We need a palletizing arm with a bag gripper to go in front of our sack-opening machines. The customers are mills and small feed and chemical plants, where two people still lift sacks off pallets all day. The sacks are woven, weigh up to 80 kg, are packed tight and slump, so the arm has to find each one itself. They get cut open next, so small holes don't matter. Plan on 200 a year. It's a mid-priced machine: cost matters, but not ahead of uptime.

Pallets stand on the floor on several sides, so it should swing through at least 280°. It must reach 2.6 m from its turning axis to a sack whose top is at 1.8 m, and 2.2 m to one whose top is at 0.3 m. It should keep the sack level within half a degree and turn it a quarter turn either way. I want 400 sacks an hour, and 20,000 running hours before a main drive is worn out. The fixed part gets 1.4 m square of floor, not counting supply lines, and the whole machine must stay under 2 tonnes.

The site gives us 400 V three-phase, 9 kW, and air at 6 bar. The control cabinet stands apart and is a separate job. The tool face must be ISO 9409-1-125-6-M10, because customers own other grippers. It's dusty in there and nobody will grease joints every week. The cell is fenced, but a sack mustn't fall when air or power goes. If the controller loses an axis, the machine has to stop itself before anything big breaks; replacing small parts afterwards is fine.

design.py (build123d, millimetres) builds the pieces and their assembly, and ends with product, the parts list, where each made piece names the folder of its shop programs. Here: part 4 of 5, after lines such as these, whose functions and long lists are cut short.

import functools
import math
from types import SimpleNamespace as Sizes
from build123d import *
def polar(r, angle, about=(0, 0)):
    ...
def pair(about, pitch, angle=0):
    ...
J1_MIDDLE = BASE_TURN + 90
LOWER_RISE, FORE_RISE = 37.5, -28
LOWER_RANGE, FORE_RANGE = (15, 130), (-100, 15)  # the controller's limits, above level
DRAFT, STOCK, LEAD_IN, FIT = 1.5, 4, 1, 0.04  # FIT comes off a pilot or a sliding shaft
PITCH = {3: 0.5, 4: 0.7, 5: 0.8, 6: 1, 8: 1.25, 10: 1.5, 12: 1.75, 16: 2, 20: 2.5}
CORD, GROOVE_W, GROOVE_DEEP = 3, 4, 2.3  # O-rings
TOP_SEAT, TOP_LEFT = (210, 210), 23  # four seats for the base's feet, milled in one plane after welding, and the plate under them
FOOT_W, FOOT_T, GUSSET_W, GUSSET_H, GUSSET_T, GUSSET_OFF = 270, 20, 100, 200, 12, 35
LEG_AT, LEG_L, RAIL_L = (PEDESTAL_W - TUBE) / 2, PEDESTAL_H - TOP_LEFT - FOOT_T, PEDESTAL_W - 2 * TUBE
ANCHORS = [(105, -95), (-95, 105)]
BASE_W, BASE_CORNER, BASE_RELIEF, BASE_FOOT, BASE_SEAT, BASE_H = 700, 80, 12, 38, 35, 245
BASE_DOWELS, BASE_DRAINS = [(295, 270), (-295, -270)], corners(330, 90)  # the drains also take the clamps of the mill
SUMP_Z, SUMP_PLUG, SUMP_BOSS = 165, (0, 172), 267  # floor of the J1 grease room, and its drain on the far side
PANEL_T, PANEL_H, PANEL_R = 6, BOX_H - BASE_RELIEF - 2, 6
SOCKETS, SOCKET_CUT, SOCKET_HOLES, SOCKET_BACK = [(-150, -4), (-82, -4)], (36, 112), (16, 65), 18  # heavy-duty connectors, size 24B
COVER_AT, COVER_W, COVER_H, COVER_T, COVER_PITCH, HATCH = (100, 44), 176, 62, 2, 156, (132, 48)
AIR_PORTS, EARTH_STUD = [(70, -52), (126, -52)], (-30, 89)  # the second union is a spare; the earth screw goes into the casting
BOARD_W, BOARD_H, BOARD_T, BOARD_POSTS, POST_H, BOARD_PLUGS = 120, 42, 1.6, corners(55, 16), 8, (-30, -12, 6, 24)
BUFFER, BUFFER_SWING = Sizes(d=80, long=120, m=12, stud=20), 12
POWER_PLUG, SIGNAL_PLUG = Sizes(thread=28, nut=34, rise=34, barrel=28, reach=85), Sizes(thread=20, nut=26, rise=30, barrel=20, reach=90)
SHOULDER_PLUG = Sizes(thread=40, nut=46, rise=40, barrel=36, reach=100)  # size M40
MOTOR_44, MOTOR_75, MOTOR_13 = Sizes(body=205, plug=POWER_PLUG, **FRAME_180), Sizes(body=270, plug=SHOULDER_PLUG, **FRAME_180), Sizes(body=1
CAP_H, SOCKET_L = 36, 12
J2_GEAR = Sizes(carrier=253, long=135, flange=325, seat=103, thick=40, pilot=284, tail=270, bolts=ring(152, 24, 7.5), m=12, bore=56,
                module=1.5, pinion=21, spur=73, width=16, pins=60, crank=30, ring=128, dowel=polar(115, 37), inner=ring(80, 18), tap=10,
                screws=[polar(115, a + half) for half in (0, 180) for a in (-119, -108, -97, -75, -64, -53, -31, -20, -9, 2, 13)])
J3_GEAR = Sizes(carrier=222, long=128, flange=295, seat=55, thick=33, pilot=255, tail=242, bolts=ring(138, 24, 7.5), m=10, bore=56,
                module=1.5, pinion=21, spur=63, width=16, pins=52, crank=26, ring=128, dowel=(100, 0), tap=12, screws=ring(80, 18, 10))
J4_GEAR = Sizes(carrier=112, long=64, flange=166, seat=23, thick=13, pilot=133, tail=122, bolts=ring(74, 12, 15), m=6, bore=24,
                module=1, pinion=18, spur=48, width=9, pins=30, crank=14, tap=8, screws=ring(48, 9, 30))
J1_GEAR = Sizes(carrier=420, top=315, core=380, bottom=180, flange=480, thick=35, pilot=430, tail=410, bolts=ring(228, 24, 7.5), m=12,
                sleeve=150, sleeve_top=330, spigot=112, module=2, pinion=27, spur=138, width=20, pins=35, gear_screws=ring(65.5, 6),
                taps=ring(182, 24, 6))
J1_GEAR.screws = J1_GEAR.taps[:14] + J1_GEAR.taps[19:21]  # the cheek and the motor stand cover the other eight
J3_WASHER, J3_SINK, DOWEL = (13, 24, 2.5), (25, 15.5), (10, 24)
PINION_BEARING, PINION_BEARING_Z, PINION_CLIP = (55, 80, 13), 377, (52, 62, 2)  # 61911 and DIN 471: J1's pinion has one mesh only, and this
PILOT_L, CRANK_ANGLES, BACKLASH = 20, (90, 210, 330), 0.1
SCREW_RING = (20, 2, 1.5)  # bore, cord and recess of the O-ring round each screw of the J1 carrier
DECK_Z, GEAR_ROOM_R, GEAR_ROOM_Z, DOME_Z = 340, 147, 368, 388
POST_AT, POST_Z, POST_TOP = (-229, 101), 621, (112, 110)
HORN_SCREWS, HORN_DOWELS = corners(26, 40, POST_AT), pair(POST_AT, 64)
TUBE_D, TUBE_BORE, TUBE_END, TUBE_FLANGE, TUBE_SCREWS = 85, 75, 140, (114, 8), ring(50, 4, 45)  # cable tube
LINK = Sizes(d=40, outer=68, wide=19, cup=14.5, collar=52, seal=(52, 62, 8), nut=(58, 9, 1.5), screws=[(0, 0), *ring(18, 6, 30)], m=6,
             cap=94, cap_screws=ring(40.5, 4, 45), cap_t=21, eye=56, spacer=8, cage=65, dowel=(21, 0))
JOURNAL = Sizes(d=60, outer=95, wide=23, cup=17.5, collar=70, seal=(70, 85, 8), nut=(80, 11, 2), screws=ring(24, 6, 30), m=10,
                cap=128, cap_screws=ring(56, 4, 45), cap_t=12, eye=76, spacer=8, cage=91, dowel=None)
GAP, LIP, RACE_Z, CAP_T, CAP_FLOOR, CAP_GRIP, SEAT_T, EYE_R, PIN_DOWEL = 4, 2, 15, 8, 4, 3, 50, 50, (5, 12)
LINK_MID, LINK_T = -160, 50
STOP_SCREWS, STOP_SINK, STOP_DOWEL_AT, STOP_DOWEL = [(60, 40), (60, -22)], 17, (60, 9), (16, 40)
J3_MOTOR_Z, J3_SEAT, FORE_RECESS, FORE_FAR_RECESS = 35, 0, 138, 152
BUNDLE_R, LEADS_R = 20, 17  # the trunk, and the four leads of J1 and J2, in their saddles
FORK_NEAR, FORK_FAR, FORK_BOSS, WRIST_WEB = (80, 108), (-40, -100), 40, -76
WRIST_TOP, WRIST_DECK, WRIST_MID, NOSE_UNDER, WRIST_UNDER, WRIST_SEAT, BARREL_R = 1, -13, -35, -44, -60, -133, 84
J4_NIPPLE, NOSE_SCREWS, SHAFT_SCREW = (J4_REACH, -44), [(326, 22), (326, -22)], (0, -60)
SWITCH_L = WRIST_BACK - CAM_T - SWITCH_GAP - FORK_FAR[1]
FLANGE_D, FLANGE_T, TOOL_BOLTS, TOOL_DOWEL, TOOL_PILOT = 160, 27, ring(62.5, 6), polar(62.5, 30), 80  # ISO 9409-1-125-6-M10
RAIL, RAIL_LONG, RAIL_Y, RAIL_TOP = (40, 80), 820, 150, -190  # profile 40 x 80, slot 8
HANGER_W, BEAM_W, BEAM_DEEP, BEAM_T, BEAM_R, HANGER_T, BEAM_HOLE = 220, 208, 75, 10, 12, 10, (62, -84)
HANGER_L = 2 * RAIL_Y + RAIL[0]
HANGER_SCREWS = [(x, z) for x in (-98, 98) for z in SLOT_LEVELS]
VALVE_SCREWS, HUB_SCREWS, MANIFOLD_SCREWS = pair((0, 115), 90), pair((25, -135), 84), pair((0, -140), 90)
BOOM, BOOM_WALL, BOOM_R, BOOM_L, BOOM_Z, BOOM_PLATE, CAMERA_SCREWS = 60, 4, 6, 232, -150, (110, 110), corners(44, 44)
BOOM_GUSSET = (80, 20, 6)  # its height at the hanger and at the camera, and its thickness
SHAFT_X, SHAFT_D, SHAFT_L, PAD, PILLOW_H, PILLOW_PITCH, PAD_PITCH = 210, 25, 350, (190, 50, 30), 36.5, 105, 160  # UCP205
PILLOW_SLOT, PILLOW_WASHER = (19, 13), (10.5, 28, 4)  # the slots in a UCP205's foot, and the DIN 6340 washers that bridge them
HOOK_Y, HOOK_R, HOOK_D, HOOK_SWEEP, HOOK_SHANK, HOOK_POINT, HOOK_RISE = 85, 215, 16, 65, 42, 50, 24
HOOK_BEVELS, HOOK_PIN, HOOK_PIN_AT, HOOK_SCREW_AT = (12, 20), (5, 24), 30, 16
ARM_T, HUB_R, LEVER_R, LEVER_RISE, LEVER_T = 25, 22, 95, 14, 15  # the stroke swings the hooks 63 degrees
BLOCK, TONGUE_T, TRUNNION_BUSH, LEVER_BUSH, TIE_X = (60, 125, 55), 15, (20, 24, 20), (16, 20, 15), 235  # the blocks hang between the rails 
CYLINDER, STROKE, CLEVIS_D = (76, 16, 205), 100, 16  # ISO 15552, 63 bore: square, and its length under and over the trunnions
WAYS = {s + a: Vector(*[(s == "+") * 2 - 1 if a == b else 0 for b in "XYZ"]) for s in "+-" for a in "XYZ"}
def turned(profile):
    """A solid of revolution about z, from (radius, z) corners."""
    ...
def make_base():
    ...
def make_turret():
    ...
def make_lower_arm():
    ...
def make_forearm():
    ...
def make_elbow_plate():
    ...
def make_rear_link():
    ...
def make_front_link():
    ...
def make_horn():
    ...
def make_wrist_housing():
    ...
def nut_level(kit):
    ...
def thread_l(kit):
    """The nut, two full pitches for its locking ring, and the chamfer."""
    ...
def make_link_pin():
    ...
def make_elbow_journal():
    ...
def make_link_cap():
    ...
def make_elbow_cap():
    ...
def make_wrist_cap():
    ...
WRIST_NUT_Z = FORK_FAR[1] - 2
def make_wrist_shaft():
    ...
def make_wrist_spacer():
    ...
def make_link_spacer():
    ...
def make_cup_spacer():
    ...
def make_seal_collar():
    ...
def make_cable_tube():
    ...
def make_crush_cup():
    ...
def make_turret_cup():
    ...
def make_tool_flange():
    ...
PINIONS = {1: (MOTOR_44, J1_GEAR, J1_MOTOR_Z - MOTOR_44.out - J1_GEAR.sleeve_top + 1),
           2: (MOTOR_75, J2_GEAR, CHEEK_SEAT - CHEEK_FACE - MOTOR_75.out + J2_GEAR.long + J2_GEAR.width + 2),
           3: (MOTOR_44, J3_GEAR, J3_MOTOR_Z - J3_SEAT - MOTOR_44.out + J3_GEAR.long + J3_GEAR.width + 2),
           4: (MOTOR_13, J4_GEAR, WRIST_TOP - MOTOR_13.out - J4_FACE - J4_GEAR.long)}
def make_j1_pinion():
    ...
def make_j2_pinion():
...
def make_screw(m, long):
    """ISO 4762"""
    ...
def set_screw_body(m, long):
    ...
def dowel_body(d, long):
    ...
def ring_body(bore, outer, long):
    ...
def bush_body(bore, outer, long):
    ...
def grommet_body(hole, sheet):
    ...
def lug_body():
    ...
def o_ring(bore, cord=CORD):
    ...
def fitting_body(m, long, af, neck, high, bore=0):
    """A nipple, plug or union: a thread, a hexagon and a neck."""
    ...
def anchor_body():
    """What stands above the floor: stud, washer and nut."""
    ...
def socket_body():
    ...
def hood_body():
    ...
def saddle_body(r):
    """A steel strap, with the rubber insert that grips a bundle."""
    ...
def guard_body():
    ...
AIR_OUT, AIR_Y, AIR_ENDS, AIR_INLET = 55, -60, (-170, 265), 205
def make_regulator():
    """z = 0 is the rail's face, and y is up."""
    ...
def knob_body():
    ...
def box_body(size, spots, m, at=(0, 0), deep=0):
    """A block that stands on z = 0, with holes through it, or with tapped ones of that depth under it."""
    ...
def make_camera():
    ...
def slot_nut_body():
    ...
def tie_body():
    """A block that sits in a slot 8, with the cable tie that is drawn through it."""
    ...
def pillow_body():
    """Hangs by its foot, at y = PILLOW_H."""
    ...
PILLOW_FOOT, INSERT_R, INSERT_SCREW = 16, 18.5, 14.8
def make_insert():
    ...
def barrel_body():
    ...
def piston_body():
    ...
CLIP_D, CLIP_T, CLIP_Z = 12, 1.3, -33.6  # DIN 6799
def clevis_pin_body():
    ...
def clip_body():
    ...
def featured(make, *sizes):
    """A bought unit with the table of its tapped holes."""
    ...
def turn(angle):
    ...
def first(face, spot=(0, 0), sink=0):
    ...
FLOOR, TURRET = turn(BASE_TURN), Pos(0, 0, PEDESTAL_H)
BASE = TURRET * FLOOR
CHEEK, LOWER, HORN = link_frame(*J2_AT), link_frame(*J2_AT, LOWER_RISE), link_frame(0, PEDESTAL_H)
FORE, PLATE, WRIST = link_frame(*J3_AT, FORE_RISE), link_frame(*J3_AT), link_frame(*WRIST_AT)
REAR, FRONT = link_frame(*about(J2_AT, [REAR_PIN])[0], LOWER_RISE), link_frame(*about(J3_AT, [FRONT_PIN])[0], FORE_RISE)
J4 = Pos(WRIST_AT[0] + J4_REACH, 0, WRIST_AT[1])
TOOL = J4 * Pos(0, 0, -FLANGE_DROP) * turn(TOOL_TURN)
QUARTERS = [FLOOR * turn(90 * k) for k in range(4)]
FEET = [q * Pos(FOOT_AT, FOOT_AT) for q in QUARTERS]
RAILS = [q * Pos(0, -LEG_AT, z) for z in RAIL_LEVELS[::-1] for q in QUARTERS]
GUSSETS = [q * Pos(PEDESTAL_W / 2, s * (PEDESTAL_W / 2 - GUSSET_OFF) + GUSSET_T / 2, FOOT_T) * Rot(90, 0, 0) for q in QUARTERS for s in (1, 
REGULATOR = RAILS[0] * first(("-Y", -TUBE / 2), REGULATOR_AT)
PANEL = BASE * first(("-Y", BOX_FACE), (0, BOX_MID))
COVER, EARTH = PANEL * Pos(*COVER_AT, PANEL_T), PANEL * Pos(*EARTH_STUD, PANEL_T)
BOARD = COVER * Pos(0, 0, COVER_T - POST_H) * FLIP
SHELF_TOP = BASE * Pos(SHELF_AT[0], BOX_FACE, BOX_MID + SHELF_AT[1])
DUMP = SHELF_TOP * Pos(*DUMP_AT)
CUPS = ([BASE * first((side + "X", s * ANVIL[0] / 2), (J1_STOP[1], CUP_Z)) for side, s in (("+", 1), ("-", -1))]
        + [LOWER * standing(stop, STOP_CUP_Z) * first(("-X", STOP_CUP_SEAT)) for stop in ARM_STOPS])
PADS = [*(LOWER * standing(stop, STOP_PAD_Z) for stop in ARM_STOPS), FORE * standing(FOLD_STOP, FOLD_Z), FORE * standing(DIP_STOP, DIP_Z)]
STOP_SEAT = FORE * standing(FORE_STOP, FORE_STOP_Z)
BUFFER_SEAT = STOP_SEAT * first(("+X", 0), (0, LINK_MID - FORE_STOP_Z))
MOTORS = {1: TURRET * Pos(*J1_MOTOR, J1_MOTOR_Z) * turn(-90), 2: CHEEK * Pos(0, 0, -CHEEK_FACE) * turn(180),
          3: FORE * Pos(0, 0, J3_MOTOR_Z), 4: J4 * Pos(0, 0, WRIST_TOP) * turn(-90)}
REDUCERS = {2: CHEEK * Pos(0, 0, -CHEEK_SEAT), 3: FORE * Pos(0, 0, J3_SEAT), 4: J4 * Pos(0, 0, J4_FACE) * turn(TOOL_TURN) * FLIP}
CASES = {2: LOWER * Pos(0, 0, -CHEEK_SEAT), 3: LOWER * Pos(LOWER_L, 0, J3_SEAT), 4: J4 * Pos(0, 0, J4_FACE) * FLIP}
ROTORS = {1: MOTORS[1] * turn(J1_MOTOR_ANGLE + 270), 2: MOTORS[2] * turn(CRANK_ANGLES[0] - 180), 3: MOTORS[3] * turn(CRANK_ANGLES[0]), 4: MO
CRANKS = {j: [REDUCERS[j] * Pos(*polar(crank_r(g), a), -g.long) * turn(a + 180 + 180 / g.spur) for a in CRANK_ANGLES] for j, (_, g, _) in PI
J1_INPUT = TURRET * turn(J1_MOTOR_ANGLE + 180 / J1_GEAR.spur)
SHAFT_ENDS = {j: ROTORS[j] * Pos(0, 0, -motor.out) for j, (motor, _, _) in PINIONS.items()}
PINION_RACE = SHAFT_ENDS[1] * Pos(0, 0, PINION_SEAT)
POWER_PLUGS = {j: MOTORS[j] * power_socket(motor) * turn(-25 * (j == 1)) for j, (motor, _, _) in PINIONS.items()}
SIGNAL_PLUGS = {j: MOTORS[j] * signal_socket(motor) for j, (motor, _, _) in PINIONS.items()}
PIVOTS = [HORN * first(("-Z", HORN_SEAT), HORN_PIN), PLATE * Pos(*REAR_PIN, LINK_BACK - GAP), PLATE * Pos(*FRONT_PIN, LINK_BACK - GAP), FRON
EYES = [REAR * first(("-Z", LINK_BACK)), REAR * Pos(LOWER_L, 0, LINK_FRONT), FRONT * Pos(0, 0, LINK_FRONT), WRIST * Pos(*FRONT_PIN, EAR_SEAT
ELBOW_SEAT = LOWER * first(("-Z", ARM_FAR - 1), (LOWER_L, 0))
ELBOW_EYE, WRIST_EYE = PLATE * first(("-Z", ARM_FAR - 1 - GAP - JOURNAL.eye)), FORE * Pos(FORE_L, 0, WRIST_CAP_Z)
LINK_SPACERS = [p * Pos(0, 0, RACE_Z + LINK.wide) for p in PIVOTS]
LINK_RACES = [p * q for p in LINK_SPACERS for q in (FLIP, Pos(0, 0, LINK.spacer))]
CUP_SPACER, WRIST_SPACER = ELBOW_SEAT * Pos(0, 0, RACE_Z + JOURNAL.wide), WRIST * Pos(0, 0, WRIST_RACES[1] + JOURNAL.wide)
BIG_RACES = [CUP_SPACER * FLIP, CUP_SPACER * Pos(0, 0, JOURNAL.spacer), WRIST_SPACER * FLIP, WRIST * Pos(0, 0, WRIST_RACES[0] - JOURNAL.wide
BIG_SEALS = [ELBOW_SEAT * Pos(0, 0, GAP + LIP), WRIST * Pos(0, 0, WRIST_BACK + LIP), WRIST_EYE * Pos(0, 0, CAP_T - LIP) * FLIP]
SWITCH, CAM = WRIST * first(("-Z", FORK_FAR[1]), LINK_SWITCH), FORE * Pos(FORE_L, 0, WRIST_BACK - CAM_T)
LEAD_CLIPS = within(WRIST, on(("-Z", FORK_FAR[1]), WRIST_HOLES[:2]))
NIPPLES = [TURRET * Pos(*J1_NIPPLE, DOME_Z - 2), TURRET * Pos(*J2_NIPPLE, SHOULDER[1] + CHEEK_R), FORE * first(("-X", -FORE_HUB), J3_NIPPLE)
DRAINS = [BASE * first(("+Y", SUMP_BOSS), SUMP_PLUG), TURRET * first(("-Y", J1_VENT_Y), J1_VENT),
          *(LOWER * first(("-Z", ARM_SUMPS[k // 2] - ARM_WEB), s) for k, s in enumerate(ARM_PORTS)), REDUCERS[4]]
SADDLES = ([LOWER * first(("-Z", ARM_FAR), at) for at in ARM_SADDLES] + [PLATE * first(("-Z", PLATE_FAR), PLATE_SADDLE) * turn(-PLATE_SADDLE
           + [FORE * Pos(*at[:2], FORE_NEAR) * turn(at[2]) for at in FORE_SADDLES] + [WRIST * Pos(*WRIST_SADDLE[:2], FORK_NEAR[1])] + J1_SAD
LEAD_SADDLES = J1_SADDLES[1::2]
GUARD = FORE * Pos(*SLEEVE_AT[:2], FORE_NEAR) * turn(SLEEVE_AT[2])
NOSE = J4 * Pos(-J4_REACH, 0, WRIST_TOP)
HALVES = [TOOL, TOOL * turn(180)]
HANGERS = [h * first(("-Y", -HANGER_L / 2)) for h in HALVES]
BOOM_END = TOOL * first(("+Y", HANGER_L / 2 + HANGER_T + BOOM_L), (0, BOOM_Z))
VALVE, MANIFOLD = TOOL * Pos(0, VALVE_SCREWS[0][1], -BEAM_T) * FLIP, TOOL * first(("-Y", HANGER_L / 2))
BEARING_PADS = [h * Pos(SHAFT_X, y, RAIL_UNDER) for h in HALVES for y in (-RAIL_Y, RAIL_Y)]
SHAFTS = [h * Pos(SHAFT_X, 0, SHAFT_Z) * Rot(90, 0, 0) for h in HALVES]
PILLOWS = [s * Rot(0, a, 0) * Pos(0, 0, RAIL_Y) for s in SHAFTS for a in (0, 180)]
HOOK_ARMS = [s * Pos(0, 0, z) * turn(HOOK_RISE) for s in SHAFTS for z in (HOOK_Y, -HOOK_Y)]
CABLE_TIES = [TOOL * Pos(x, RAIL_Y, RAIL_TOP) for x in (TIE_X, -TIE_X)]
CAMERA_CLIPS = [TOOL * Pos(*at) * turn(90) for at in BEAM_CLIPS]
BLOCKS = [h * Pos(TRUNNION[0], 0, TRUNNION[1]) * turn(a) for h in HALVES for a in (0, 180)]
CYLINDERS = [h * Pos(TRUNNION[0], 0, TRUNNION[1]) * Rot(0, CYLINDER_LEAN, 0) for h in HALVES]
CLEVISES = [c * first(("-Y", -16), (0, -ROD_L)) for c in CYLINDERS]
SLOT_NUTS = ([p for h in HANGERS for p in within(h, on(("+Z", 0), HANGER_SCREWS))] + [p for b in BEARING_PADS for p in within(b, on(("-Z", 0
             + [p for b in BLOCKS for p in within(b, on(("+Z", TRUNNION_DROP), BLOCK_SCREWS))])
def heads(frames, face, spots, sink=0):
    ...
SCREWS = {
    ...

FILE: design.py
    "Tool screw": (10, 25, heads(TOOL, ("-Z", -BEAM_T), TOOL_BOLTS)),
    "Valve screw": (5, 20, heads(TOOL, ("+Z", 0), VALVE_SCREWS)),
    "Block screw": (5, 30, heads(TOOL, ("+Z", 22), HUB_SCREWS) + heads(MANIFOLD, ("+Z", 22), MANIFOLD_SCREWS)),
    "Camera screw": (6, 20, heads(BOOM_END, ("-Z", 0), CAMERA_SCREWS)),
    "Hanger screw": (8, 20, heads(HANGERS, ("+Z", HANGER_T), HANGER_SCREWS)),
    "Rail screw": (8, 30, [p * Pos(0, 0, 20) for p in SLOT_NUTS[8:16]]),
    "Trunnion screw": (8, 25, [p * Pos(0, 0, TONGUE_T) for p in SLOT_NUTS[16:]]),
    "Pillow screw": (10, 40, heads(PILLOWS, ("-Y", PILLOW_H - PILLOW_FOOT - PILLOW_WASHER[2]), pair((0, 0), PILLOW_PITCH))),
}


def screws(name):
    m, long, places = SCREWS[name]
    return [place * make_screw(m, long) for place in places]


def copies(places, part):
    return [place * part for place in places]


if __name__ == "__main__":
    rotors = {m.body: featured(rotor_body, m) for m in (MOTOR_44, MOTOR_75, MOTOR_13)}
    carriers = {j: featured(carrier_body, PINIONS[j][1]) for j in (2, 3, 4)}
    valve = featured(box_body, (110, 60, 50), pair((0, 0), 90), 5, (0, 0), 12)
    assembly = Compound(children=[
        *copies(FEET, make_foot()),  # Foot
        *copies([q * Pos(LEG_AT, LEG_AT, FOOT_T + LEG_L / 2) * Rot(0, 90, 0) for q in QUARTERS], make_leg()),  # Leg
        RAILS[0] * make_front_rail(),  # Front rail-1
        *copies(RAILS[1:], make_rail()),  # Rail
        *copies(GUSSETS, make_gusset()),  # Gusset
        BASE * Pos(0, 0, -TOP_LEFT) * make_top_plate(),  # Top plate-1
        *copies(heads(FEET, ("+Z", FOOT_T), ANCHORS), anchor_body()),  # Floor anchor
        REGULATOR * make_regulator(),  # Filter regulator-1
        REGULATOR * Pos(0, -14, AIR_OUT) * knob_body(),  # Regulator knob-1
        REGULATOR * Pos(0, AIR_Y, AIR_OUT + 35) * turned([(0, -9), (5, -9), (5, 0), (23, 0), (23, 22), (20, 22), (20, 20), (0, 20)]),  # Gauge-1
        BASE * make_base(),  # Base-1
        *copies(heads(BASE, ("+Z", -16), BASE_DOWELS), dowel_body(16, 50)),  # Base dowel
        PANEL * make_connector_plate(),  # Connector plate-1
        SHELF_TOP * Pos(0, 0, -PANEL_T) * make_harness_shelf(),  # Harness shelf-1
        *copies(heads(PANEL, ("+Z", PANEL_T), SOCKETS), socket_body()),  # Socket
        *copies(heads(PANEL, ("+Z", PANEL_T), SOCKETS), hood_body()),  # Hood
        *copies(heads(PANEL, ("+Z", PANEL_T), AIR_PORTS), fitting_body(16, 14, 20, 16, 20, 8)),  # Air union
        EARTH * ring_body(6.4, 11, 1),  # Earth lock washer-1
        EARTH * Pos(0, 0, 1) * lug_body(),  # Earth lug-1
        COVER * make_battery_cover(),  # Battery cover-1
        *copies(heads(COVER, ("-Z", COVER_T), BOARD_POSTS), ring_body(3, 4.2, POST_H)),  # Standoff
        BOARD * make_battery_board(),  # Battery board-1
        DUMP * dump_valve_body(),  # Dump valve-1
        STOP_SEAT * make_stop_block(),  # Stop block-1
        BUFFER_SEAT * buffer_body(),  # Link buffer-1
        *copies(PADS, make_stop_pad()),  # Stop pad
        STOP_SEAT * Pos(*STOP_DOWEL_AT, -STOP_DOWEL[1] / 2) * dowel_body(*STOP_DOWEL),  # Stop dowel-1
        *copies(CUPS[:2], make_turret_cup()),  # Turret cup
        *copies(CUPS[2:], make_crush_cup()),  # Crush cup
        BASE * Pos(0, 0, SUMP_Z + STOCK - 10) * seal_body(TUBE_D, 100, 9),  # Tube seal-1
        BASE * make_j1_case(),  # J1 case-1
        TURRET * make_j1_carrier(),  # J1 carrier-1
        J1_INPUT * make_j1_input(),  # J1 input-1
        BASE * Pos(0, 0, BASE_H - PILOT_L / 2) * o_ring(J1_GEAR.pilot - 5),  # J1 case ring-1
        TURRET * Pos(0, 0, J1_GEAR.top - 9) * o_ring(J1_GEAR.carrier - 5),  # J1 carrier ring-1
        J1_INPUT * Pos(0, 0, J1_GEAR.sleeve_top) * make_centre_gear(),  # Centre gear-1
        *copies(heads(TURRET, ("+Z", J1_GEAR.top + SCREW_RING[2] / 2), J1_GEAR.screws), o_ring(*SCREW_RING[:2])),  # Screw ring
        TURRET * make_turret(),  # Turret-1
        TURRET * Pos(0, 0, DOME_Z) * make_cable_tube(),  # Cable tube-1
        TURRET * Pos(0, 0, DOME_Z - PILOT_L / 2) * o_ring(TUBE_D - 5),  # Tube ring-1
        *copies([TURRET * Pos(0, 0, z) for z in (TUBE_END - 4, DOME_Z - 12)], ring_body(TUBE_BORE - 4, TUBE_BORE + 0.8, 24)),  # Tube grommet
        *copies(heads(TURRET, ("+Z", POST_Z - 12), HORN_DOWELS), dowel_body(10, 24)),  # Horn dowel
        HORN * make_horn(),  # Horn-1
        LOWER * make_lower_arm(),  # Lower arm-1
        FORE * make_forearm(),  # Forearm-1
        PLATE * make_elbow_plate(),  # Elbow plate-1
        REAR * make_rear_link(),  # Rear link-1
        FRONT * make_front_link(),  # Front link-1
        WRIST * make_wrist_housing(),  # Wrist housing-1
        *copies([MOTORS[1], MOTORS[3]], stator_body(MOTOR_44)),  # Axis motor
        *copies([ROTORS[1], ROTORS[3]], rotors[MOTOR_44.body]),  # Axis rotor
        MOTORS[2] * stator_body(MOTOR_75),  # Shoulder motor-1
        ROTORS[2] * rotors[MOTOR_75.body],  # Shoulder rotor-1
        MOTORS[4] * stator_body(MOTOR_13),  # Wrist motor-1
        ROTORS[4] * rotors[MOTOR_13.body],  # Wrist rotor-1
        *copies([ROTORS[j] * key_seat(MOTOR_44) for j in (1, 2, 3)], make_key(MOTOR_44.key)),  # Motor key
        ROTORS[4] * key_seat(MOTOR_13) * make_key(MOTOR_13.key),  # Wrist key-1
        *copies([MOTORS[j] * Pos(0, 0, -GROOVE_DEEP / 2) for j in (1, 2, 3)], o_ring(MOTOR_44.oring)),  # Motor ring
        MOTORS[4] * Pos(0, 0, -GROOVE_DEEP / 2) * o_ring(MOTOR_13.oring),  # Wrist motor ring-1
        *copies([POWER_PLUGS[j] for j in (1, 3, 4)], plug_body(POWER_PLUG)),  # Power plug
        POWER_PLUGS[2] * plug_body(SHOULDER_PLUG),  # Shoulder plug-1
        *copies(SIGNAL_PLUGS.values(), plug_body(SIGNAL_PLUG)),  # Encoder plug
        SHAFT_ENDS[1] * make_j1_pinion(),  # J1 pinion-1
        PINION_RACE * ball_rings(*PINION_BEARING)[0],  # Pinion inner ring-1
        PINION_RACE * ball_rings(*PINION_BEARING)[1],  # Pinion outer ring-1
        PINION_RACE * Pos(0, 0, PINION_BEARING[2]) * circlip_body(*PINION_CLIP),  # Pinion circlip-1
        SHAFT_ENDS[2] * make_j2_pinion(),  # J2 pinion-1
        SHAFT_ENDS[3] * make_j3_pinion(),  # J3 pinion-1
        SHAFT_ENDS[4] * make_j4_pinion(),  # J4 pinion-1
        CASES[2] * case_body(J2_GEAR),  # J2 case-1
        REDUCERS[2] * carriers[2],  # J2 carrier-1
        *copies(CRANKS[2], crank_body(J2_GEAR)),  # J2 crank
        CASES[2] * Pos(0, 0, -J2_GEAR.seat - PILOT_L / 2) * o_ring(J2_GEAR.pilot - 5),  # J2 ring-1
        REDUCERS[2] * Pos(0, 0, GROOVE_DEEP / 2) * o_ring(J2_GEAR.ring),  # J2 carrier ring-1
        CASES[3] * case_body(J3_GEAR),  # J3 case-1
        REDUCERS[3] * carriers[3],  # J3 carrier-1
        *copies(CRANKS[3], crank_body(J3_GEAR)),  # J3 crank
        CASES[3] * Pos(0, 0, -J3_GEAR.seat - PILOT_L / 2) * o_ring(J3_GEAR.pilot - 5),  # J3 ring-1
        REDUCERS[3] * Pos(0, 0, GROOVE_DEEP / 2) * o_ring(J3_GEAR.ring),  # J3 carrier ring-1
        *copies([REDUCERS[j] * Pos(*PINIONS[j][1].dowel, -DOWEL[1] / 2) for j in (2, 3)], dowel_body(*DOWEL)),  # Carrier dowel
        *copies(heads(FORE, ("+Z", J3_MOTOR_Z), J3_GEAR.screws, J3_SINK[1]), ring_body(*J3_WASHER)),  # J3 washer
        CASES[4] * case_body(J4_GEAR),  # J4 case-1
        REDUCERS[4] * carriers[4],  # J4 carrier-1
        *copies(CRANKS[4], crank_body(J4_GEAR)),  # J4 crank
        CASES[4] * Pos(0, 0, -J4_GEAR.seat - PILOT_L / 2) * o_ring(J4_GEAR.pilot - 5),  # J4 ring-1
        *copies(PIVOTS, make_link_pin()),  # Link pin
        *copies([p * Pos(*LINK.dowel, -PILOT_L - PIN_DOWEL[1] / 2) for p in PIVOTS], dowel_body(*PIN_DOWEL)),  # Pin dowel
        *copies(LINK_SPACERS, make_link_spacer()),  # Link spacer
        *copies(LINK_RACES, cup_body(LINK)),  # Link cup
        *copies(LINK_RACES, cone_body(LINK)),  # Link cone
        *copies([p * Pos(0, 0, GAP + LIP) for p in PIVOTS], seal_body(*LINK.seal)),  # Link seal
        *copies([p * Pos(0, 0, nut_level(LINK)) for p in PIVOTS], locknut_body(LINK)),  # Link nut
        *copies(EYES, make_link_cap()),  # Link cap
        ELBOW_SEAT * make_elbow_journal(),  # Elbow journal-1
        ELBOW_SEAT * Pos(0, 0, -PILOT_L / 2) * o_ring(JOURNAL.collar - 5),  # Journal ring-1
        CUP_SPACER * make_cup_spacer(),  # Cup spacer-1
        ELBOW_EYE * make_elbow_cap(),  # Elbow cap-1
        *copies(BIG_RACES, cup_body(JOURNAL)),  # Pivot cup
        *copies(BIG_RACES, cone_body(JOURNAL)),  # Pivot cone
        *copies(BIG_SEALS, seal_body(*JOURNAL.seal)),  # Pivot seal
        *copies([ELBOW_SEAT * Pos(0, 0, nut_level(JOURNAL)), WRIST * first(("-Z", WRIST_NUT_Z))], locknut_body(JOURNAL)),  # Pivot nut
        WRIST * make_wrist_shaft(),  # Wrist shaft-1
        WRIST * first(("-X", FIT / 4 - JOURNAL.d / 2 - 16), SHAFT_SCREW) * set_screw_body(10, 16),  # Shaft screw-1
        WRIST_SPACER * make_wrist_spacer(),  # Wrist spacer-1
        WRIST * Pos(0, 0, FORK_FAR[0]) * make_seal_collar(),  # Seal collar-1
        WRIST_EYE * make_wrist_cap(),  # Wrist cap-1
        *copies(NIPPLES, fitting_body(10, 6, 11, 6.5, 12)),  # Grease nipple
        *copies(DRAINS, fitting_body(10, 8, 13, 10, 6)),  # Drain plug
        *copies(SADDLES, saddle_body(BUNDLE_R)),  # Cable saddle
        *copies(LEAD_SADDLES, saddle_body(LEADS_R)),  # Lead saddle
        SWITCH * switch_body(),  # Link switch-1
        CAM * make_switch_cam(),  # Switch cam-1
        *copies(LEAD_CLIPS, lead_clip_body(4, LEAD_CLIP_Z, stem=9.12)),  # Lead clip
        GUARD * guard_body(),  # Connector sleeve-1
        NOSE * box_body((78, 62, 34), NOSE_SCREWS, 6, (353, 0)),  # Media block-1
        TOOL * make_tool_flange(),  # Tool flange-1
        TOOL * Pos(*TOOL_DOWEL, -8) * dowel_body(10, 20),  # Tool dowel-1
        TOOL * make_hanger_beam(),  # Hanger beam-1
        TOOL * Pos(*BEAM_HOLE) * grommet_body(20, BEAM_T),  # Grommet-1
        *copies(CAMERA_CLIPS, lead_clip_body(7, CAMERA_CLIP_Z, stem=9.2)),  # Camera clip
        *copies(HANGERS, make_hanger_plate()),  # Hanger plate
        BOOM_END * Pos(0, 0, -BOOM_L / 2) * Rot(0, 90, 0) * Rot(90, 0, 0) * make_boom(),  # Boom-1
        BOOM_END * make_boom_plate(),  # Boom plate-1
        TOOL * first(("+X", -BOOM_GUSSET[2] / 2), (HANGER_L / 2 + HANGER_T, BOOM_Z + BOOM / 2)) * make_boom_gusset(),  # Boom gusset-1
        BOOM_END * Pos(0, 0, HANGER_T) * make_camera(),  # Camera-1
        VALVE * valve,  # Valve-1
        MANIFOLD * box_body((110, 36, 22), MANIFOLD_SCREWS, 5, (0, MANIFOLD_SCREWS[0][1])),  # Manifold-1
        TOOL * box_body((100, 30, 22), HUB_SCREWS, 5, (25, -135)),  # Sensor box-1
        *copies([h * Pos(0, -RAIL_Y, RAIL_TOP - RAIL[1] / 2) for h in HALVES], make_gripper_rail()),  # Gripper rail
        *copies(SLOT_NUTS, slot_nut_body()),  # Slot nut
        *copies(BEARING_PADS, make_bearing_pad()),  # Bearing pad
        *copies(PILLOWS, pillow_body()),  # Pillow block
        *copies(PILLOWS, make_insert()),  # Pillow insert
        *copies(heads(PILLOWS, ("-Y", PILLOW_H - PILLOW_FOOT), pair((0, 0), PILLOW_PITCH)), ring_body(*PILLOW_WASHER)),  # Pillow washer
        *copies(heads(PILLOWS, ("-Y", -(SHAFT_D - FIT) / 2 - 6), [(0, INSERT_SCREW)]), set_screw_body(6, 6)),  # Insert screw
        *copies(SHAFTS, make_hook_shaft()),  # Hook shaft
        *copies([s * Pos(0, 0, -LEVER_T / 2) for s in SHAFTS], make_hook_lever()),  # Hook lever
        *copies([a * Pos(0, 0, -ARM_T / 2) for a in HOOK_ARMS], make_hook_arm()),  # Hook arm
        *copies([a * Pos(HOOK_R, HOOK_SHANK) * turn(90 - HOOK_SWEEP) * Pos(-HOOK_ROOT[0], -HOOK_ROOT[1]) for a in HOOK_ARMS], make_hook()),  # Hook
        *copies(heads(HOOK_ARMS, ("+X", HOOK_R + HOOK_D / 2 + 12), [(HOOK_SCREW_AT, 0)]), set_screw_body(8, 12)),  # Hook screw
        *copies([a * Pos(HOOK_R, HOOK_PIN_AT, -HOOK_PIN[1] / 2) for a in HOOK_ARMS], ring_body(HOOK_PIN[0] - 2, HOOK_PIN[0] + 0.04, HOOK_PIN[1])),  # Hook pin
        *copies(BLOCKS, make_trunnion_block()),  # Trunnion block
        *copies([b * first(("+Y", BLOCK_FACE)) for b in BLOCKS], bush_body(*TRUNNION_BUSH)),  # Trunnion bush
        *copies([s * Pos(*polar(LEVER_R, LEVER_RISE), -LEVER_T / 2) for s in SHAFTS], bush_body(*LEVER_BUSH)),  # Lever bush
        *copies(CABLE_TIES, tie_body()),  # Cable tie
        *copies(CYLINDERS, barrel_body()),  # Cylinder
        *copies(CYLINDERS, piston_body()),  # Piston
        *copies(CLEVISES, clevis_pin_body()),  # Clevis pin
        *copies([c * Pos(0, 0, CLIP_Z) for c in CLEVISES], clip_body()),  # Clevis clip
        *screws("Base screw"),  # Base screw
        *screws("Regulator screw"),  # Regulator screw
        *screws("Panel screw"),  # Panel screw
        *screws("Earth screw"),  # Earth screw
        *screws("Socket screw"),  # Socket screw
        *screws("Cover screw"),  # Cover screw
        *screws("Board screw"),  # Board screw
        *screws("Dump valve screw"),  # Dump valve screw
        *screws("Cam screw"),  # Cam screw
        *screws("Stop screw"),  # Stop screw
        *screws("Pad screw"),  # Pad screw
        *screws("Cup screw"),  # Cup screw
        *screws("J1 case screw"),  # J1 case screw
        *screws("Centre gear screw"),  # Centre gear screw
        *screws("Turret screw"),  # Turret screw
        *screws("Tube screw"),  # Tube screw
        *screws("Horn screw"),  # Horn screw
        *screws("Motor screw"),  # Motor screw
        *screws("J4 motor screw"),  # J4 motor screw
        *screws("Pinion screw"),  # Pinion screw
        *screws("J4 pinion screw"),  # J4 pinion screw
        *screws("J2 case screw"),  # J2 case screw
        *screws("J2 carrier screw"),  # J2 carrier screw
        *screws("J2 inner screw"),  # J2 inner screw
        *screws("J3 case screw"),  # J3 case screw
        *screws("J3 carrier screw"),  # J3 carrier screw
        *screws("J4 case screw"),  # J4 case screw
        *screws("Flange screw"),  # Flange screw
        *screws("Pin screw"),  # Pin screw
        *screws("Journal screw"),  # Journal screw
        *screws("Cap screw"),  # Cap screw
        *screws("Saddle screw"),  # Saddle screw
        *screws("Nose screw"),  # Nose screw
        *screws("Tool screw"),  # Tool screw
        *screws("Valve screw"),  # Valve screw
        *screws("Block screw"),  # Block screw
        *screws("Camera screw"),  # Camera screw
        *screws("Hanger screw"),  # Hanger screw
        *screws("Rail screw"),  # Rail screw
        *screws("Trunnion screw"),  # Trunnion screw
        *screws("Pillow screw"),  # Pillow screw
    ])

    def n(name, *numbers):
        """Copies by their numbers; a range stands for all in it."""
        return [f"{name}-{k}" for part in numbers for k in (part if isinstance(part, range) else [part])]

    def upto(count, start=1):
        return range(start, start + count)

    def all_of(name):
        return n(name, upto(len(SCREWS[name][2])))

    def spot(frame, at=(0, 0, 0)):
        return [round(v, 3) for v in (frame * Pos(*at)).position]

    def way(frame, along=(0, 0, 1)):
        return [round(v, 6) for v in ((frame * Pos(*along)).position - frame.position).normalized()]

    def made(name, material, finish):
        return {name: {"folder": name.lower().replace(" ", "_"), "material": material, "finish": finish}}

    def bought(name, what, finish="steel", grams=None, **more):
        return {name: {"bought": what, "finish": finish, **({"grams": grams} if grams else {}), **more}}

    def thread(male, d, pitch, frame, z0, z1):
        return {"male": male, "d": d, "pitch": pitch, "from": spot(frame, (0, 0, z0)), "to": spot(frame, (0, 0, z1))}

    def taps(part):
        return [{"male": False, "d": f["d"], "pitch": f["pitch"], "from": list(at), "to": list(Vector(at) - WAYS[f["way"]] * f["depth"])} for f in part.features if f["kind"] == "tap" for at in f["at"]]

    def motor(stator, rotor, what, m, kg):
        sockets = [thread(True, p.thread, 1.5, place(m), 0, SOCKET_L) for p, place in ((m.plug, power_socket), (SIGNAL_PLUG, signal_socket))]
        return bought(stator, what, "black paint", 750 * kg, threads=sockets) | bought(rotor, what, "steel", 250 * kg, threads=taps(rotors[m.body]))

    def reducer(j, what, kg, finish="steel"):
        return (bought(f"J{j} case", what, finish, round(380 * kg)) | bought(f"J{j} carrier", what, "steel", round(548 * kg), threads=taps(carriers[j]))
                | bought(f"J{j} crank", what, "steel", round(24 * kg)) | bought(f"J{j} ring", f"ORING {PINIONS[j][1].pilot - 5}x3", "black rubber"))

    def put(names, frame=Location(), along=(0, 0, 1), travel=60, **more):
        return {"put": names, "from": way(frame, along), "travel": travel, **more}

    def start(names):
        return {"put": names}

    def group(name, *steps):
        return {"group": name, "steps": list(steps)}

    def fix(name, numbers=None):
        numbers = numbers or upto(len(SCREWS[name][2]))
        return put(n(name, numbers), SCREWS[name][2][numbers[0] - 1], travel=SCREWS[name][1] + 5)

    def via(names, frame, *moves):
        return {"put": names, "path": [[round(v * math.hypot(*m), 3) for v in way(frame, m)] for m in moves]}

    def hinge(name, on_body, moves, frame, along=(0, 0, 1), at=(0, 0, 0), **more):
        return {"name": name, "type": "hinge", "on": on_body, "moves": moves, "at": spot(frame, at), "axis": way(frame, along), **more}

    ORANGE, BLUE, IRON, STEEL, BACK, DOWN = "#e8861c paint", "#2c5272 paint", "ductile iron", "mild steel S235", (0, 0, -1), (0, -1, 0)
    RATIO = {1: J1_GEAR.spur / J1_GEAR.pinion * J1_GEAR.pins, 2: J2_GEAR.spur / J2_GEAR.pinion * J2_GEAR.pins,
             3: J3_GEAR.spur / J3_GEAR.pinion * J3_GEAR.pins, 4: J4_GEAR.spur / J4_GEAR.pinion * J4_GEAR.pins + 1}  # 179, 209, 156, 81
    J1_UNIT = "hollow cycloidal reducer with main bearings, RV-400C class, 35:1, 3900 N m"
    AIR_UNIT, CYLINDER_UNIT = "filter regulator G1/2, 6 bar, with bracket and lockable, venting shut-off valve", "tie-rod air cylinder 63 x 100 to ISO 15552, cushioned, with trunnions, clevis and two reed switches"
    CONNECTOR = "modular heavy-duty connector, size 24B, 500 V 80 A and 16 A, with gasket, gland and locking levers"
    PIECES = {}

    for names, material, finish in (
            (["Foot", "Leg", "Front rail", "Rail", "Gusset", "Top plate", "Hanger beam", "Hanger plate", "Boom", "Boom plate", "Boom gusset"], STEEL, BLUE),
            (["Base", "Turret", "Horn", "Lower arm"], IRON, ORANGE),
            (["Forearm", "Elbow plate", "Rear link", "Front link", "Wrist housing"], "aluminium A356", ORANGE),  # heat-treated to T6 at the foundry
            (["Connector plate", "Harness shelf", "Crush cup", "Turret cup"], STEEL, ORANGE), (["Battery cover"], "steel DC01", "dark grey paint"), (["Battery board"], "FR4", "green plastic"),
            (["Stop block"], "aluminium 6061-T6", ORANGE), (["Stop pad"], "TPU", "black rubber"), (["Switch cam"], STEEL, "zinc steel"),
            (["Link cap", "Elbow cap", "Wrist cap"], "steel C45", ORANGE),
            (["Link pin", "Elbow journal", "Wrist shaft"], "alloy steel 42CrMo4", "blackened steel"),
            (["Cable tube", "Link spacer", "Wrist spacer", "Cup spacer", "Seal collar", "Tool flange"], "steel C45", "blackened steel"),
            (["Hook shaft"], "structural steel S355", "blackened steel"), (["Hook arm", "Hook lever"], STEEL, "blackened steel"), (["Hook"], "stainless steel 420", "stainless steel"),
            (["J1 pinion", "J2 pinion", "J3 pinion", "J4 pinion", "Centre gear"], "case-hardening steel 16MnCr5", "steel"),
            (["Gripper rail"], "aluminium 6063-T6", "aluminium"), (["Bearing pad"], "aluminium 6061-T6", "aluminium"), (["Trunnion block"], "aluminium 6061-T6", "dark grey aluminium")):
        for name in names:
            PIECES |= made(name, material, finish)
    for name, kit in (("Link pin", LINK), ("Elbow journal", JOURNAL)):
        PIECES[name]["threads"] = [thread(True, kit.d, kit.nut[2], Location(), nut_level(kit) + 1, nut_level(kit) + thread_l(kit))]
    PIECES["Wrist shaft"]["threads"] = [thread(True, JOURNAL.d, JOURNAL.nut[2], Location(), WRIST_NUT_Z - 1, WRIST_NUT_Z - thread_l(JOURNAL))]
    for name, (m, long, _) in SCREWS.items():
        PIECES |= bought(name, f"ISO4762 M{m}x{long}", "stainless steel" if name in ("Cover screw", "Motor screw") else "blackened steel")
    for entry in (
            motor("Axis motor", "Axis rotor", "AC servo motor 400 V 4.4 kW, 28 N m, 71 peak, 1500 rpm, 3000 at most, with 24 V brake of 43 N m, shaft seal, thermal protector and absolute encoder", MOTOR_44, 24),
            motor("Shoulder motor", "Shoulder rotor", "AC servo motor 400 V 7.5 kW, 48 N m, 119 peak, 1500 rpm, 3000 at most, with 24 V brake of 72 N m, shaft seal, thermal protector and absolute encoder", MOTOR_75, 35),
            motor("Wrist motor", "Wrist rotor", "AC servo motor 400 V 1.3 kW, 8.3 N m, 23 peak, 1500 rpm, 3000 at most, with 24 V brake of 19 N m, shaft seal, thermal protector and absolute encoder", MOTOR_13, 9),
            bought("J1 case", J1_UNIT, ORANGE, 38000), bought("J1 carrier", J1_UNIT, "steel", 76000, threads=taps(make_j1_carrier())),
            bought("J1 input", J1_UNIT, "steel", 9000, threads=taps(make_j1_input())),
            reducer(2, "cycloidal reducer with main bearings, RV-500N class, 209:1", 57), reducer(3, "cycloidal reducer with main bearings, RV-380N class, 156:1", 44),
            reducer(4, "cycloidal reducer with main bearings, RV-42N class, 81:1", 6.3, ORANGE),
            bought("J1 case ring", f"ORING {J1_GEAR.pilot - 5}x3", "black rubber"), bought("J1 carrier ring", f"ORING {J1_GEAR.carrier - 5}x3", "black rubber"),
            *(bought(f"J{j} carrier ring", f"ORING {PINIONS[j][1].ring}x3", "black rubber") for j in (2, 3)), bought("Screw ring", "ORING {}x{}".format(*SCREW_RING), "black rubber"),
            bought("Tube ring", f"ORING {TUBE_D - 5}x3", "black rubber"), bought("Journal ring", f"ORING {JOURNAL.collar - 5}x3", "black rubber"),
            bought("Motor ring", f"ORING {MOTOR_44.oring}x3", "black rubber"), bought("Wrist motor ring", f"ORING {MOTOR_13.oring}x3", "black rubber"),
            bought("Motor key", "parallel key DIN 6885 A 10x8x50", grams=30), bought("Wrist key", "parallel key DIN 6885 A 6x6x28", grams=8),
            *(bought(name, what, "aluminium", grams, threads=[thread(False, p.thread, 1.5, Location(), 1, SOCKET_L)]) for name, what, grams, p in (
                ("Power plug", "keyed angle plug for motor and brake, 6 poles, 630 V 55 A", 190, POWER_PLUG),
                ("Shoulder plug", "keyed angle plug M40 for motor and brake, 6 poles, 630 V 75 A", 480, SHOULDER_PLUG), ("Encoder plug", "keyed angle plug for the encoder, 10 poles", 90, SIGNAL_PLUG))),
            bought("Link cup", "tapered roller bearing 32008 X", grams=90), bought("Link cone", "tapered roller bearing 32008 X", grams=180),
            bought("Pivot cup", "tapered roller bearing 32012 X", grams=190), bought("Pivot cone", "tapered roller bearing 32012 X", grams=400),
            bought("Pinion inner ring", "deep groove ball bearing 61911", grams=100), bought("Pinion outer ring", "deep groove ball bearing 61911", grams=85),
            bought("Pinion circlip", "circlip DIN 471 55x2", "blackened steel", 11, material="spring steel", flexible=True),
            bought("Stop dowel", "ISO2338 {}x{}".format(*STOP_DOWEL)), bought("Carrier dowel", "ISO2338 {}x{}".format(*DOWEL)), bought("Pin dowel", "ISO2338 {}x{}".format(*PIN_DOWEL)),
            bought("J3 washer", "ISO7089 M12"), bought("Shaft screw", "ISO4026 M10x16"),  # the washers are hardened, and come captive on their screws
            bought("Link switch", "fail-safe inductive sensor M12x1 with lock nut, 24 V, two channels, 4 mm on steel, on only while covered", "stainless steel", 45, threads=[thread(True, 12, 1, Location(), 0, -SWITCH_L)]),
            *(bought(name, f"push-in clip for a {d} mm cable and a 9 mm hole", "black plastic", 1, material="PA6") for name, d in (("Lead clip", 4), ("Camera clip", 7))),
            bought("Link buffer", "cellular polyurethane buffer 80 x 120 on a steel base with an M12 stud, 1.1 kJ and 31 kN at 90 mm", "black plastic", 450, threads=[thread(True, BUFFER.m, PITCH[BUFFER.m], Location(), 0, -BUFFER.stud)]),
            bought("Dump valve", "3/2 safety exhaust valve G1/4, 24 V 3 W, vents by its spring, with soft start, spool switch, silencer and keyed M12 plug", "aluminium", 650),
            *(bought(name, f"double-lip shaft seal {size}", "black rubber", grams, material="rubber NBR") for name, size, grams in (("Link seal", "52x62x8", 12), ("Pivot seal", "70x85x8", 25), ("Tube seal", "85x100x9", 32))),
            *(bought(name, what, "steel", grams, threads=[thread(False, kit.d, kit.nut[2], Location(), 0, kit.nut[1])]) for name, what, grams, kit in (
                ("Link nut", "self-locking bearing nut FU08, M40x1.5", 80, LINK), ("Pivot nut", "self-locking bearing nut FU12, M60x2", 170, JOURNAL))),
            bought("Grease nipple", "grease nipple DIN 71412 A M10x1", "zinc steel", 8, threads=[thread(True, 10, 1, Location(), 0, -6)]),
            bought("Drain plug", "self-sealing taper plug DIN 909 M10x1", "zinc steel", 12, threads=[thread(True, 10, 1, Location(), 0, -8)]),
            bought("Air union", "push-in bulkhead union for 10 mm tube, M16x1.5", "brass", 40, threads=[thread(True, 16, 1.5, Location(), 0, -14)]),
            bought("Floor anchor", "chemical anchor M20 with nut and washer", "zinc steel", 230), bought("Horn dowel", "ISO2338 10x24"), bought("Hook pin", "spring pin ISO 8752 {}x{}".format(*HOOK_PIN), grams=2.3, material="spring steel"), bought("Base dowel", "ISO2338 16x50"), bought("Tool dowel", "ISO2338 10x20"),
            bought("Filter regulator", AIR_UNIT, "aluminium", 1500, threads=taps(make_regulator())), bought("Regulator knob", AIR_UNIT, "black plastic", 60),
            bought("Gauge", "pressure gauge 0 to 10 bar, M10x1", "white plastic", 70, threads=[thread(True, 10, 1, Location(), 0, -9)]),
            bought("Socket", CONNECTOR, "grey paint", 350), bought("Hood", CONNECTOR, "grey paint", 450), bought("Standoff", f"STANDOFF M3x{POST_H}"),
            bought("Earth lock washer", "serrated lock washer DIN 6798 A 6.4", "zinc steel", 0.4), bought("Earth lug", "earth cable lug 16 mm2, M6", "copper", 7),
            bought("Tube grommet", "protective cable grommet for a 75 bore, 24 long", "black rubber", 15, material="rubber EPDM"), bought("Grommet", "cable grommet 20 x 14, for 10 mm plate", "black rubber", 3, material="rubber EPDM"),
            *(bought(name, "sintered bronze bush ISO 2795 {}x{}x{}".format(*size), "bronze", grams, material="sintered bronze") for name, size, grams in (("Trunnion bush", TRUNNION_BUSH, 19), ("Lever bush", LEVER_BUSH, 12))),
            bought("Cable tie", "cable tie clip on a block for slot 8", "black plastic", 4, material="PA6"),
            *(bought(name, f"saddle clamp DIN 1597, {2 * r} mm, with a rubber insert for its cables", "zinc steel", 3 * r) for name, r in (("Cable saddle", BUNDLE_R), ("Lead saddle", LEADS_R))),
            bought("Connector sleeve", "guard sleeve for in-line cable connectors, with foot", "dark grey plastic", 180),
            bought("Media block", "tool media block, with couplings for air, signals (M12, 17 poles), Ethernet (M12 X-coded) and the link switch", "black paint", 300),
            bought("Valve", "5/3 solenoid valve G1/4, 24 V 3 W, spring-centred with both ports vented, with exhaust throttles and pressure switch", "aluminium", 600, threads=taps(valve)),
            bought("Manifold", "air manifold, two lines with three push-in ports each", "aluminium", 200), bought("Sensor box", "passive M12 junction box, six ports of two signals, 24 V", "black plastic", 120),
            bought("Camera", "3D camera, 24 V 12 W, Gigabit Ethernet", "black paint", 2000, threads=taps(make_camera())),
            bought("Slot nut", "slot nut M8 for slot 8", "zinc steel", 10, threads=[thread(False, 8, 1.25, Location(), -1.2, -10.5)]),
            bought("Pillow block", "pillow block bearing UCP205", "black paint", 590), bought("Pillow insert", "pillow block bearing UCP205", "steel", 200, threads=taps(make_insert())),
            bought("Pillow washer", "thick hardened washer DIN 6340 {}x{}x{}".format(*PILLOW_WASHER), "blackened steel", 16),
            bought("Insert screw", "ISO4026 M6x6"), bought("Hook screw", "ISO4026 M8x12"), bought("Clevis clip", f"DIN6799 {CLIP_D}"),
            bought("Clevis pin", "headed clevis pin 16x37, grooved for its clip", "zinc steel", 65),
            bought("Cylinder", CYLINDER_UNIT, "aluminium", 2000), bought("Piston", CYLINDER_UNIT, "steel", 800)):
        PIECES |= entry

    # ---- What moves as one
    STATORS, ROTOR_OF = {1: "Axis motor-1", 2: "Shoulder motor-1", 3: "Axis motor-2", 4: "Wrist motor-1"}, {1: "Axis rotor-1", 2: "Shoulder rotor-1", 3: "Axis rotor-2", 4: "Wrist rotor-1"}
    KEYS, TIES = {**{j: f"Motor key-{j}" for j in (1, 2, 3)}, 4: "Wrist key-1"}, {**{j: f"Pinion screw-{j}" for j in (1, 2, 3)}, 4: "J4 pinion screw-1"}
    RINGS = {**{j: f"Motor ring-{j}" for j in (1, 2, 3)}, 4: "Wrist motor ring-1"}
    PLUGS = {1: "Power plug-1", 2: "Shoulder plug-1", 3: "Power plug-2", 4: "Power plug-3"}

    def on_motor(j):
        return [STATORS[j], RINGS[j], PLUGS[j], f"Encoder plug-{j}", *(n("Motor screw", upto(4, 4 * j - 3)) if j < 4 else all_of("J4 motor screw"))]

    def on_pin(k):
        return [f"Link pin-{k}", f"Pin dowel-{k}", f"Link nut-{k}", *n("Link cone", 2 * k - 1, 2 * k), *n("Pin screw", upto(7, 7 * k - 6))]

    def in_eye(k):
        return [f"Link cap-{k}", f"Link seal-{k}", f"Link spacer-{k}", *n("Link cup", 2 * k - 1, 2 * k), *n("Cap screw", upto(4, 4 * k - 3))]

    SADDLE_NAMES = n("Cable saddle", upto(len(SADDLES))) + n("Lead saddle", 1, 2)

    def saddles(*numbers):
        return [c for k in numbers for c in (SADDLE_NAMES[k - 1], *n("Saddle screw", 2 * k - 1, 2 * k))]

    def stops(*numbers):
        return n("Stop pad", *numbers) + n("Pad screw", *numbers)

    SCREW_RINGS, WASHERS = n("Screw ring", upto(len(J1_GEAR.screws))), n("J3 washer", upto(len(J3_GEAR.screws)))
    BODIES = {
        "frame": ["Base-1"],
        "turret": ["Turret-1", "J1 carrier-1", "J1 carrier ring-1", *SCREW_RINGS, "J2 carrier ring-1", "Cable tube-1", "Tube ring-1", *n("Tube grommet", 1, 2), "Horn-1", *n("Horn dowel", 1, 2), "J2 carrier-1", *on_motor(1), *on_motor(2), *on_pin(1),
                   *n("Grease nipple", 1, 2), "Drain plug-2", "Pinion outer ring-1", "Carrier dowel-1", *saddles(8, 10), *all_of("J2 inner screw"),
                   *all_of("Turret screw"), *all_of("Tube screw"), *all_of("Horn screw"), *all_of("J2 carrier screw")],
        "centre gear": ["Centre gear-1", "J1 input-1", *all_of("Centre gear screw")],
        "lower arm": ["Lower arm-1", "J2 case-1", "J2 ring-1", "J3 case-1", "J3 ring-1", "Elbow journal-1", "Journal ring-1", "Pivot nut-1", *n("Pivot cone", 1, 2), *stops(1, 2), *n("Crush cup", 1, 2), *n("Cup screw", 3, 4),
                      *n("Drain plug", upto(4, 3)), *saddles(1, 2), *all_of("J2 case screw"), *all_of("J3 case screw"), *all_of("Journal screw")],
        "forearm": ["Forearm-1", "J3 carrier-1", "J3 carrier ring-1", "Wrist cap-1", "Connector sleeve-1", *on_motor(3), *n("Pivot cup", 3, 4), *n("Pivot seal", 2, 3), *n("Cap screw", upto(4, 21)),
                    "Wrist spacer-1", "Grease nipple-3", "Carrier dowel-2", *WASHERS, *saddles(4, 5), *n("Saddle screw", 21, 22), *all_of("J3 carrier screw"),
                    *stops(3, 4), "Stop block-1", "Stop dowel-1", "Link buffer-1", "Switch cam-1", *all_of("Stop screw"), *all_of("Cam screw")],
        "elbow plate": ["Elbow plate-1", "Elbow cap-1", "Cup spacer-1", "Pivot seal-1", *n("Pivot cup", 1, 2), *n("Cap screw", upto(4, 17)), *on_pin(2), *on_pin(3), *saddles(3)],
        "rear link": ["Rear link-1", *in_eye(1), *in_eye(2)],
        "front link": ["Front link-1", *in_eye(3), *on_pin(4)],
        "wrist": ["Wrist housing-1", "Wrist shaft-1", "Shaft screw-1", "Seal collar-1", "Pivot nut-2", "J4 case-1", "J4 ring-1", "Media block-1", "Grease nipple-4", "Link switch-1", *n("Lead clip", 1, 2),
                  *n("Pivot cone", 3, 4), *on_motor(4), *in_eye(4), *saddles(6), *all_of("J4 case screw"), *all_of("Nose screw")],
        "gripper": ["Tool flange-1", "J4 carrier-1", "Drain plug-7", "Tool dowel-1", "Hanger beam-1", "Boom-1", "Boom plate-1", "Boom gusset-1", "Camera-1", "Valve-1", "Manifold-1", "Sensor box-1", "Grommet-1", *n("Trunnion bush", upto(4)), *n("Cable tie", 1, 2),
                    *n("Hanger plate", 1, 2), *n("Gripper rail", 1, 2), *n("Slot nut", upto(24)), *n("Bearing pad", upto(4)), *n("Pillow block", upto(4)), *n("Pillow washer", upto(8)), *n("Trunnion block", upto(4)), *n("Camera clip", 1, 2),
                    *(c for s in ("Flange", "Tool", "Valve", "Block", "Camera", "Hanger", "Rail", "Trunnion", "Pillow") for c in all_of(f"{s} screw"))],
        **{f"J{j} rotor": [ROTOR_OF[j], KEYS[j], TIES[j], f"J{j} pinion-1"] for j in PINIONS},
        **{f"J{j} crank {k}": [f"J{j} crank-{k}"] for j in CRANKS for k in (1, 2, 3)},
    }
    BODIES["J1 rotor"] += ["Pinion inner ring-1", "Pinion circlip-1"]
    for k in (1, 2):
        two = (2 * k - 1, 2 * k)
        BODIES |= {f"hooks {k}": [f"Hook shaft-{k}", f"Hook lever-{k}", f"Lever bush-{k}", *n("Hook arm", *two), *n("Hook", *two), *n("Hook pin", *two), *n("Hook screw", *two),
                                  *n("Pillow insert", *two), *n("Insert screw", *two)],
                   f"cylinder {k}": [f"Cylinder-{k}"], f"piston {k}": [f"Piston-{k}", f"Clevis pin-{k}", f"Clevis clip-{k}"]}

    # ---- Axes. J1 +-158 from straight away from the connector box; lower arm 15 to 130 above level; forearm 100 below to 15 above.
    # The forearm's limits hold for its angle to the level, J2 and J3 together, so the shoulder's whole range is run with the elbow at 115.
    # Behind the limits stand the stops of J1 and J2, the pad at the elbow's fold, and at both ends of the forearm's range the link switch and then a buffer.
    ON_MOTOR, ON_CARRIER = {1: "turret", 2: "turret", 3: "forearm", 4: "wrist"}, {2: "turret", 3: "forearm", 4: "gripper"}
    JOINTS = [
        hinge("J1", "frame", "turret", TURRET, at=(0, 0, BASE_H), range=[J1_MIDDLE - 158, J1_MIDDLE + 158]),
        hinge("J2", "turret", "lower arm", CHEEK, range=[a - LOWER_RISE for a in LOWER_RANGE], after={"J3": LOWER_RISE - FORE_RISE - 115}),
        hinge("J3", "lower arm", "forearm", PLATE, at=(0, 0, -30), range=[a - FORE_RISE for a in FORE_RANGE]),
        hinge("wrist pivot", "forearm", "wrist", WRIST, at=(0, 0, 16)),
        hinge("J4", "wrist", "gripper", J4, at=(0, 0, WRIST_SEAT), range=[-180, 180]),
        hinge("elbow journal", "lower arm", "elbow plate", ELBOW_SEAT, at=(0, 0, RACE_Z + JOURNAL.wide)),
        hinge("rear link pin", "turret", "rear link", REAR, at=(0, 0, LINK_MID)),
        hinge("front link pin", "elbow plate", "front link", FRONT, at=(0, 0, LINK_MID)),
        hinge("centre gear", "turret", "centre gear", TURRET, at=(0, 0, 260)),
        *(hinge(f"J{j} rotor", ON_MOTOR[j], f"J{j} rotor", MOTORS[j], at=(0, 0, 50)) for j in PINIONS),
        *(hinge(f"J{j} crank {k}", ON_CARRIER[j], f"J{j} crank {k}", c, BACK if j == 4 else (0, 0, 1), (0, 0, 12)) for j in CRANKS for k, c in enumerate(CRANKS[j], 1)),
    ]
    for k, (shaft, cylinder) in enumerate(zip(SHAFTS, CYLINDERS), 1):
        JOINTS += [hinge(f"hook shaft {k}", "gripper", f"hooks {k}", shaft), hinge(f"trunnion {k}", "gripper", f"cylinder {k}", cylinder, (0, 1, 0)),
                   {"name": f"stroke {k}", "type": "slide", "on": f"cylinder {k}", "moves": f"piston {k}", "at": spot(cylinder), "axis": way(cylinder, BACK), "range": [0, STROKE]}]
    COUPLES = [{"follows": "centre gear", "drive": "J1", "ratio": -J1_GEAR.pins, "between": ["J1 input-1", "J1 carrier-1"], "unit": True},
               {"follows": "J1 rotor", "drive": "centre gear", "ratio": -J1_GEAR.spur / J1_GEAR.pinion, "between": ["J1 pinion-1", "Centre gear-1"]}]
    for j, sign, output in ((2, 1, "case"), (3, -1, "carrier"), (4, -1, "carrier")):
        g = PINIONS[j][1]
        COUPLES += [{"follows": f"J{j} crank {k}", "drive": f"J{j}", "ratio": sign * g.pins, "between": [f"J{j} crank-{k}", f"J{j} {output}-1"], "unit": True} for k in (1, 2, 3)]
        COUPLES += [{"follows": f"J{j} rotor", "drive": f"J{j} crank 1", "between": [f"J{j} pinion-1", f"J{j} crank-1"],
                     **({"ratio": -RATIO[4] / g.pins, "planet": True} if j == 4 else {"ratio": -g.spur / g.pinion})}]

    # ---- Order of assembly
    def drive_unit(j):
        return group(f"J{j} drive", start([STATORS[j], ROTOR_OF[j]]), put([KEYS[j]], ROTORS[j], (1, 0, 0), 15), put(["@J1 pinion" if j == 1 else f"J{j} pinion-1"], ROTORS[j], BACK, 90),
                     put([TIES[j]], ROTORS[j], BACK, 190))

    def fit_drive(j):
        return [drive_unit(j), put([RINGS[j]], MOTORS[j], travel=10), via([f"@J{j} drive"], MOTORS[j], (0, 0, PINIONS[j][0].out + PINIONS[j][2] + 10 + 50 * (j == 4)), *[(300, 0, 0)] * (j == 4)),
                fix("Motor screw", upto(4, 4 * j - 3)) if j < 4 else fix("J4 motor screw"), put([PLUGS[j]], POWER_PLUGS[j], travel=20), put([f"Encoder plug-{j}"], SIGNAL_PLUGS[j], travel=20)]

    def reducer_unit(j):
        return group(f"J{j} reducer", start([f"J{j} case-1", f"J{j} carrier-1", *n(f"J{j} crank", 1, 2, 3)]), put([f"J{j} ring-1"], CASES[j], BACK, 100),
                     put(["Drain plug-7" if j == 4 else f"Carrier dowel-{j - 1}"], REDUCERS[j], travel=15))

    def bearing(kind, k, frame, travel=70):
        return put([f"{kind} cup-{k}", f"{kind} cone-{k}"], frame, travel=travel)

    def fit_pin(k):
        return [put([f"@pin {k}"], PIVOTS[k - 1], travel=35), fix("Pin screw", upto(7, 7 * k - 6))]

    def seal_eye(k):
        return put([f"Link seal-{k}"], EYES[k - 1])

    def fill_eye(k):
        eye = EYES[k - 1]
        return [bearing("Link", 2 * k - 1, eye), put([f"Link spacer-{k}"], eye), bearing("Link", 2 * k, eye, 40),
                put([f"Link nut-{k}"], eye, travel=20), put([f"Link cap-{k}"], eye, travel=25), fix("Cap screw", upto(4, 4 * k - 3))]

    def clamp(k):
        return [put([SADDLE_NAMES[k - 1]], (SADDLES + LEAD_SADDLES)[k - 1], travel=45), fix("Saddle screw", upto(2, 2 * k - 1))]

    def nipple(k):
        return put([f"Grease nipple-{k}"], NIPPLES[k - 1], travel=15)

    def fit_stop(k):
        return [put([f"Stop pad-{k}"], PADS[k - 1], (-1, 0, 0), 20), fix("Pad screw", upto(1, k))]
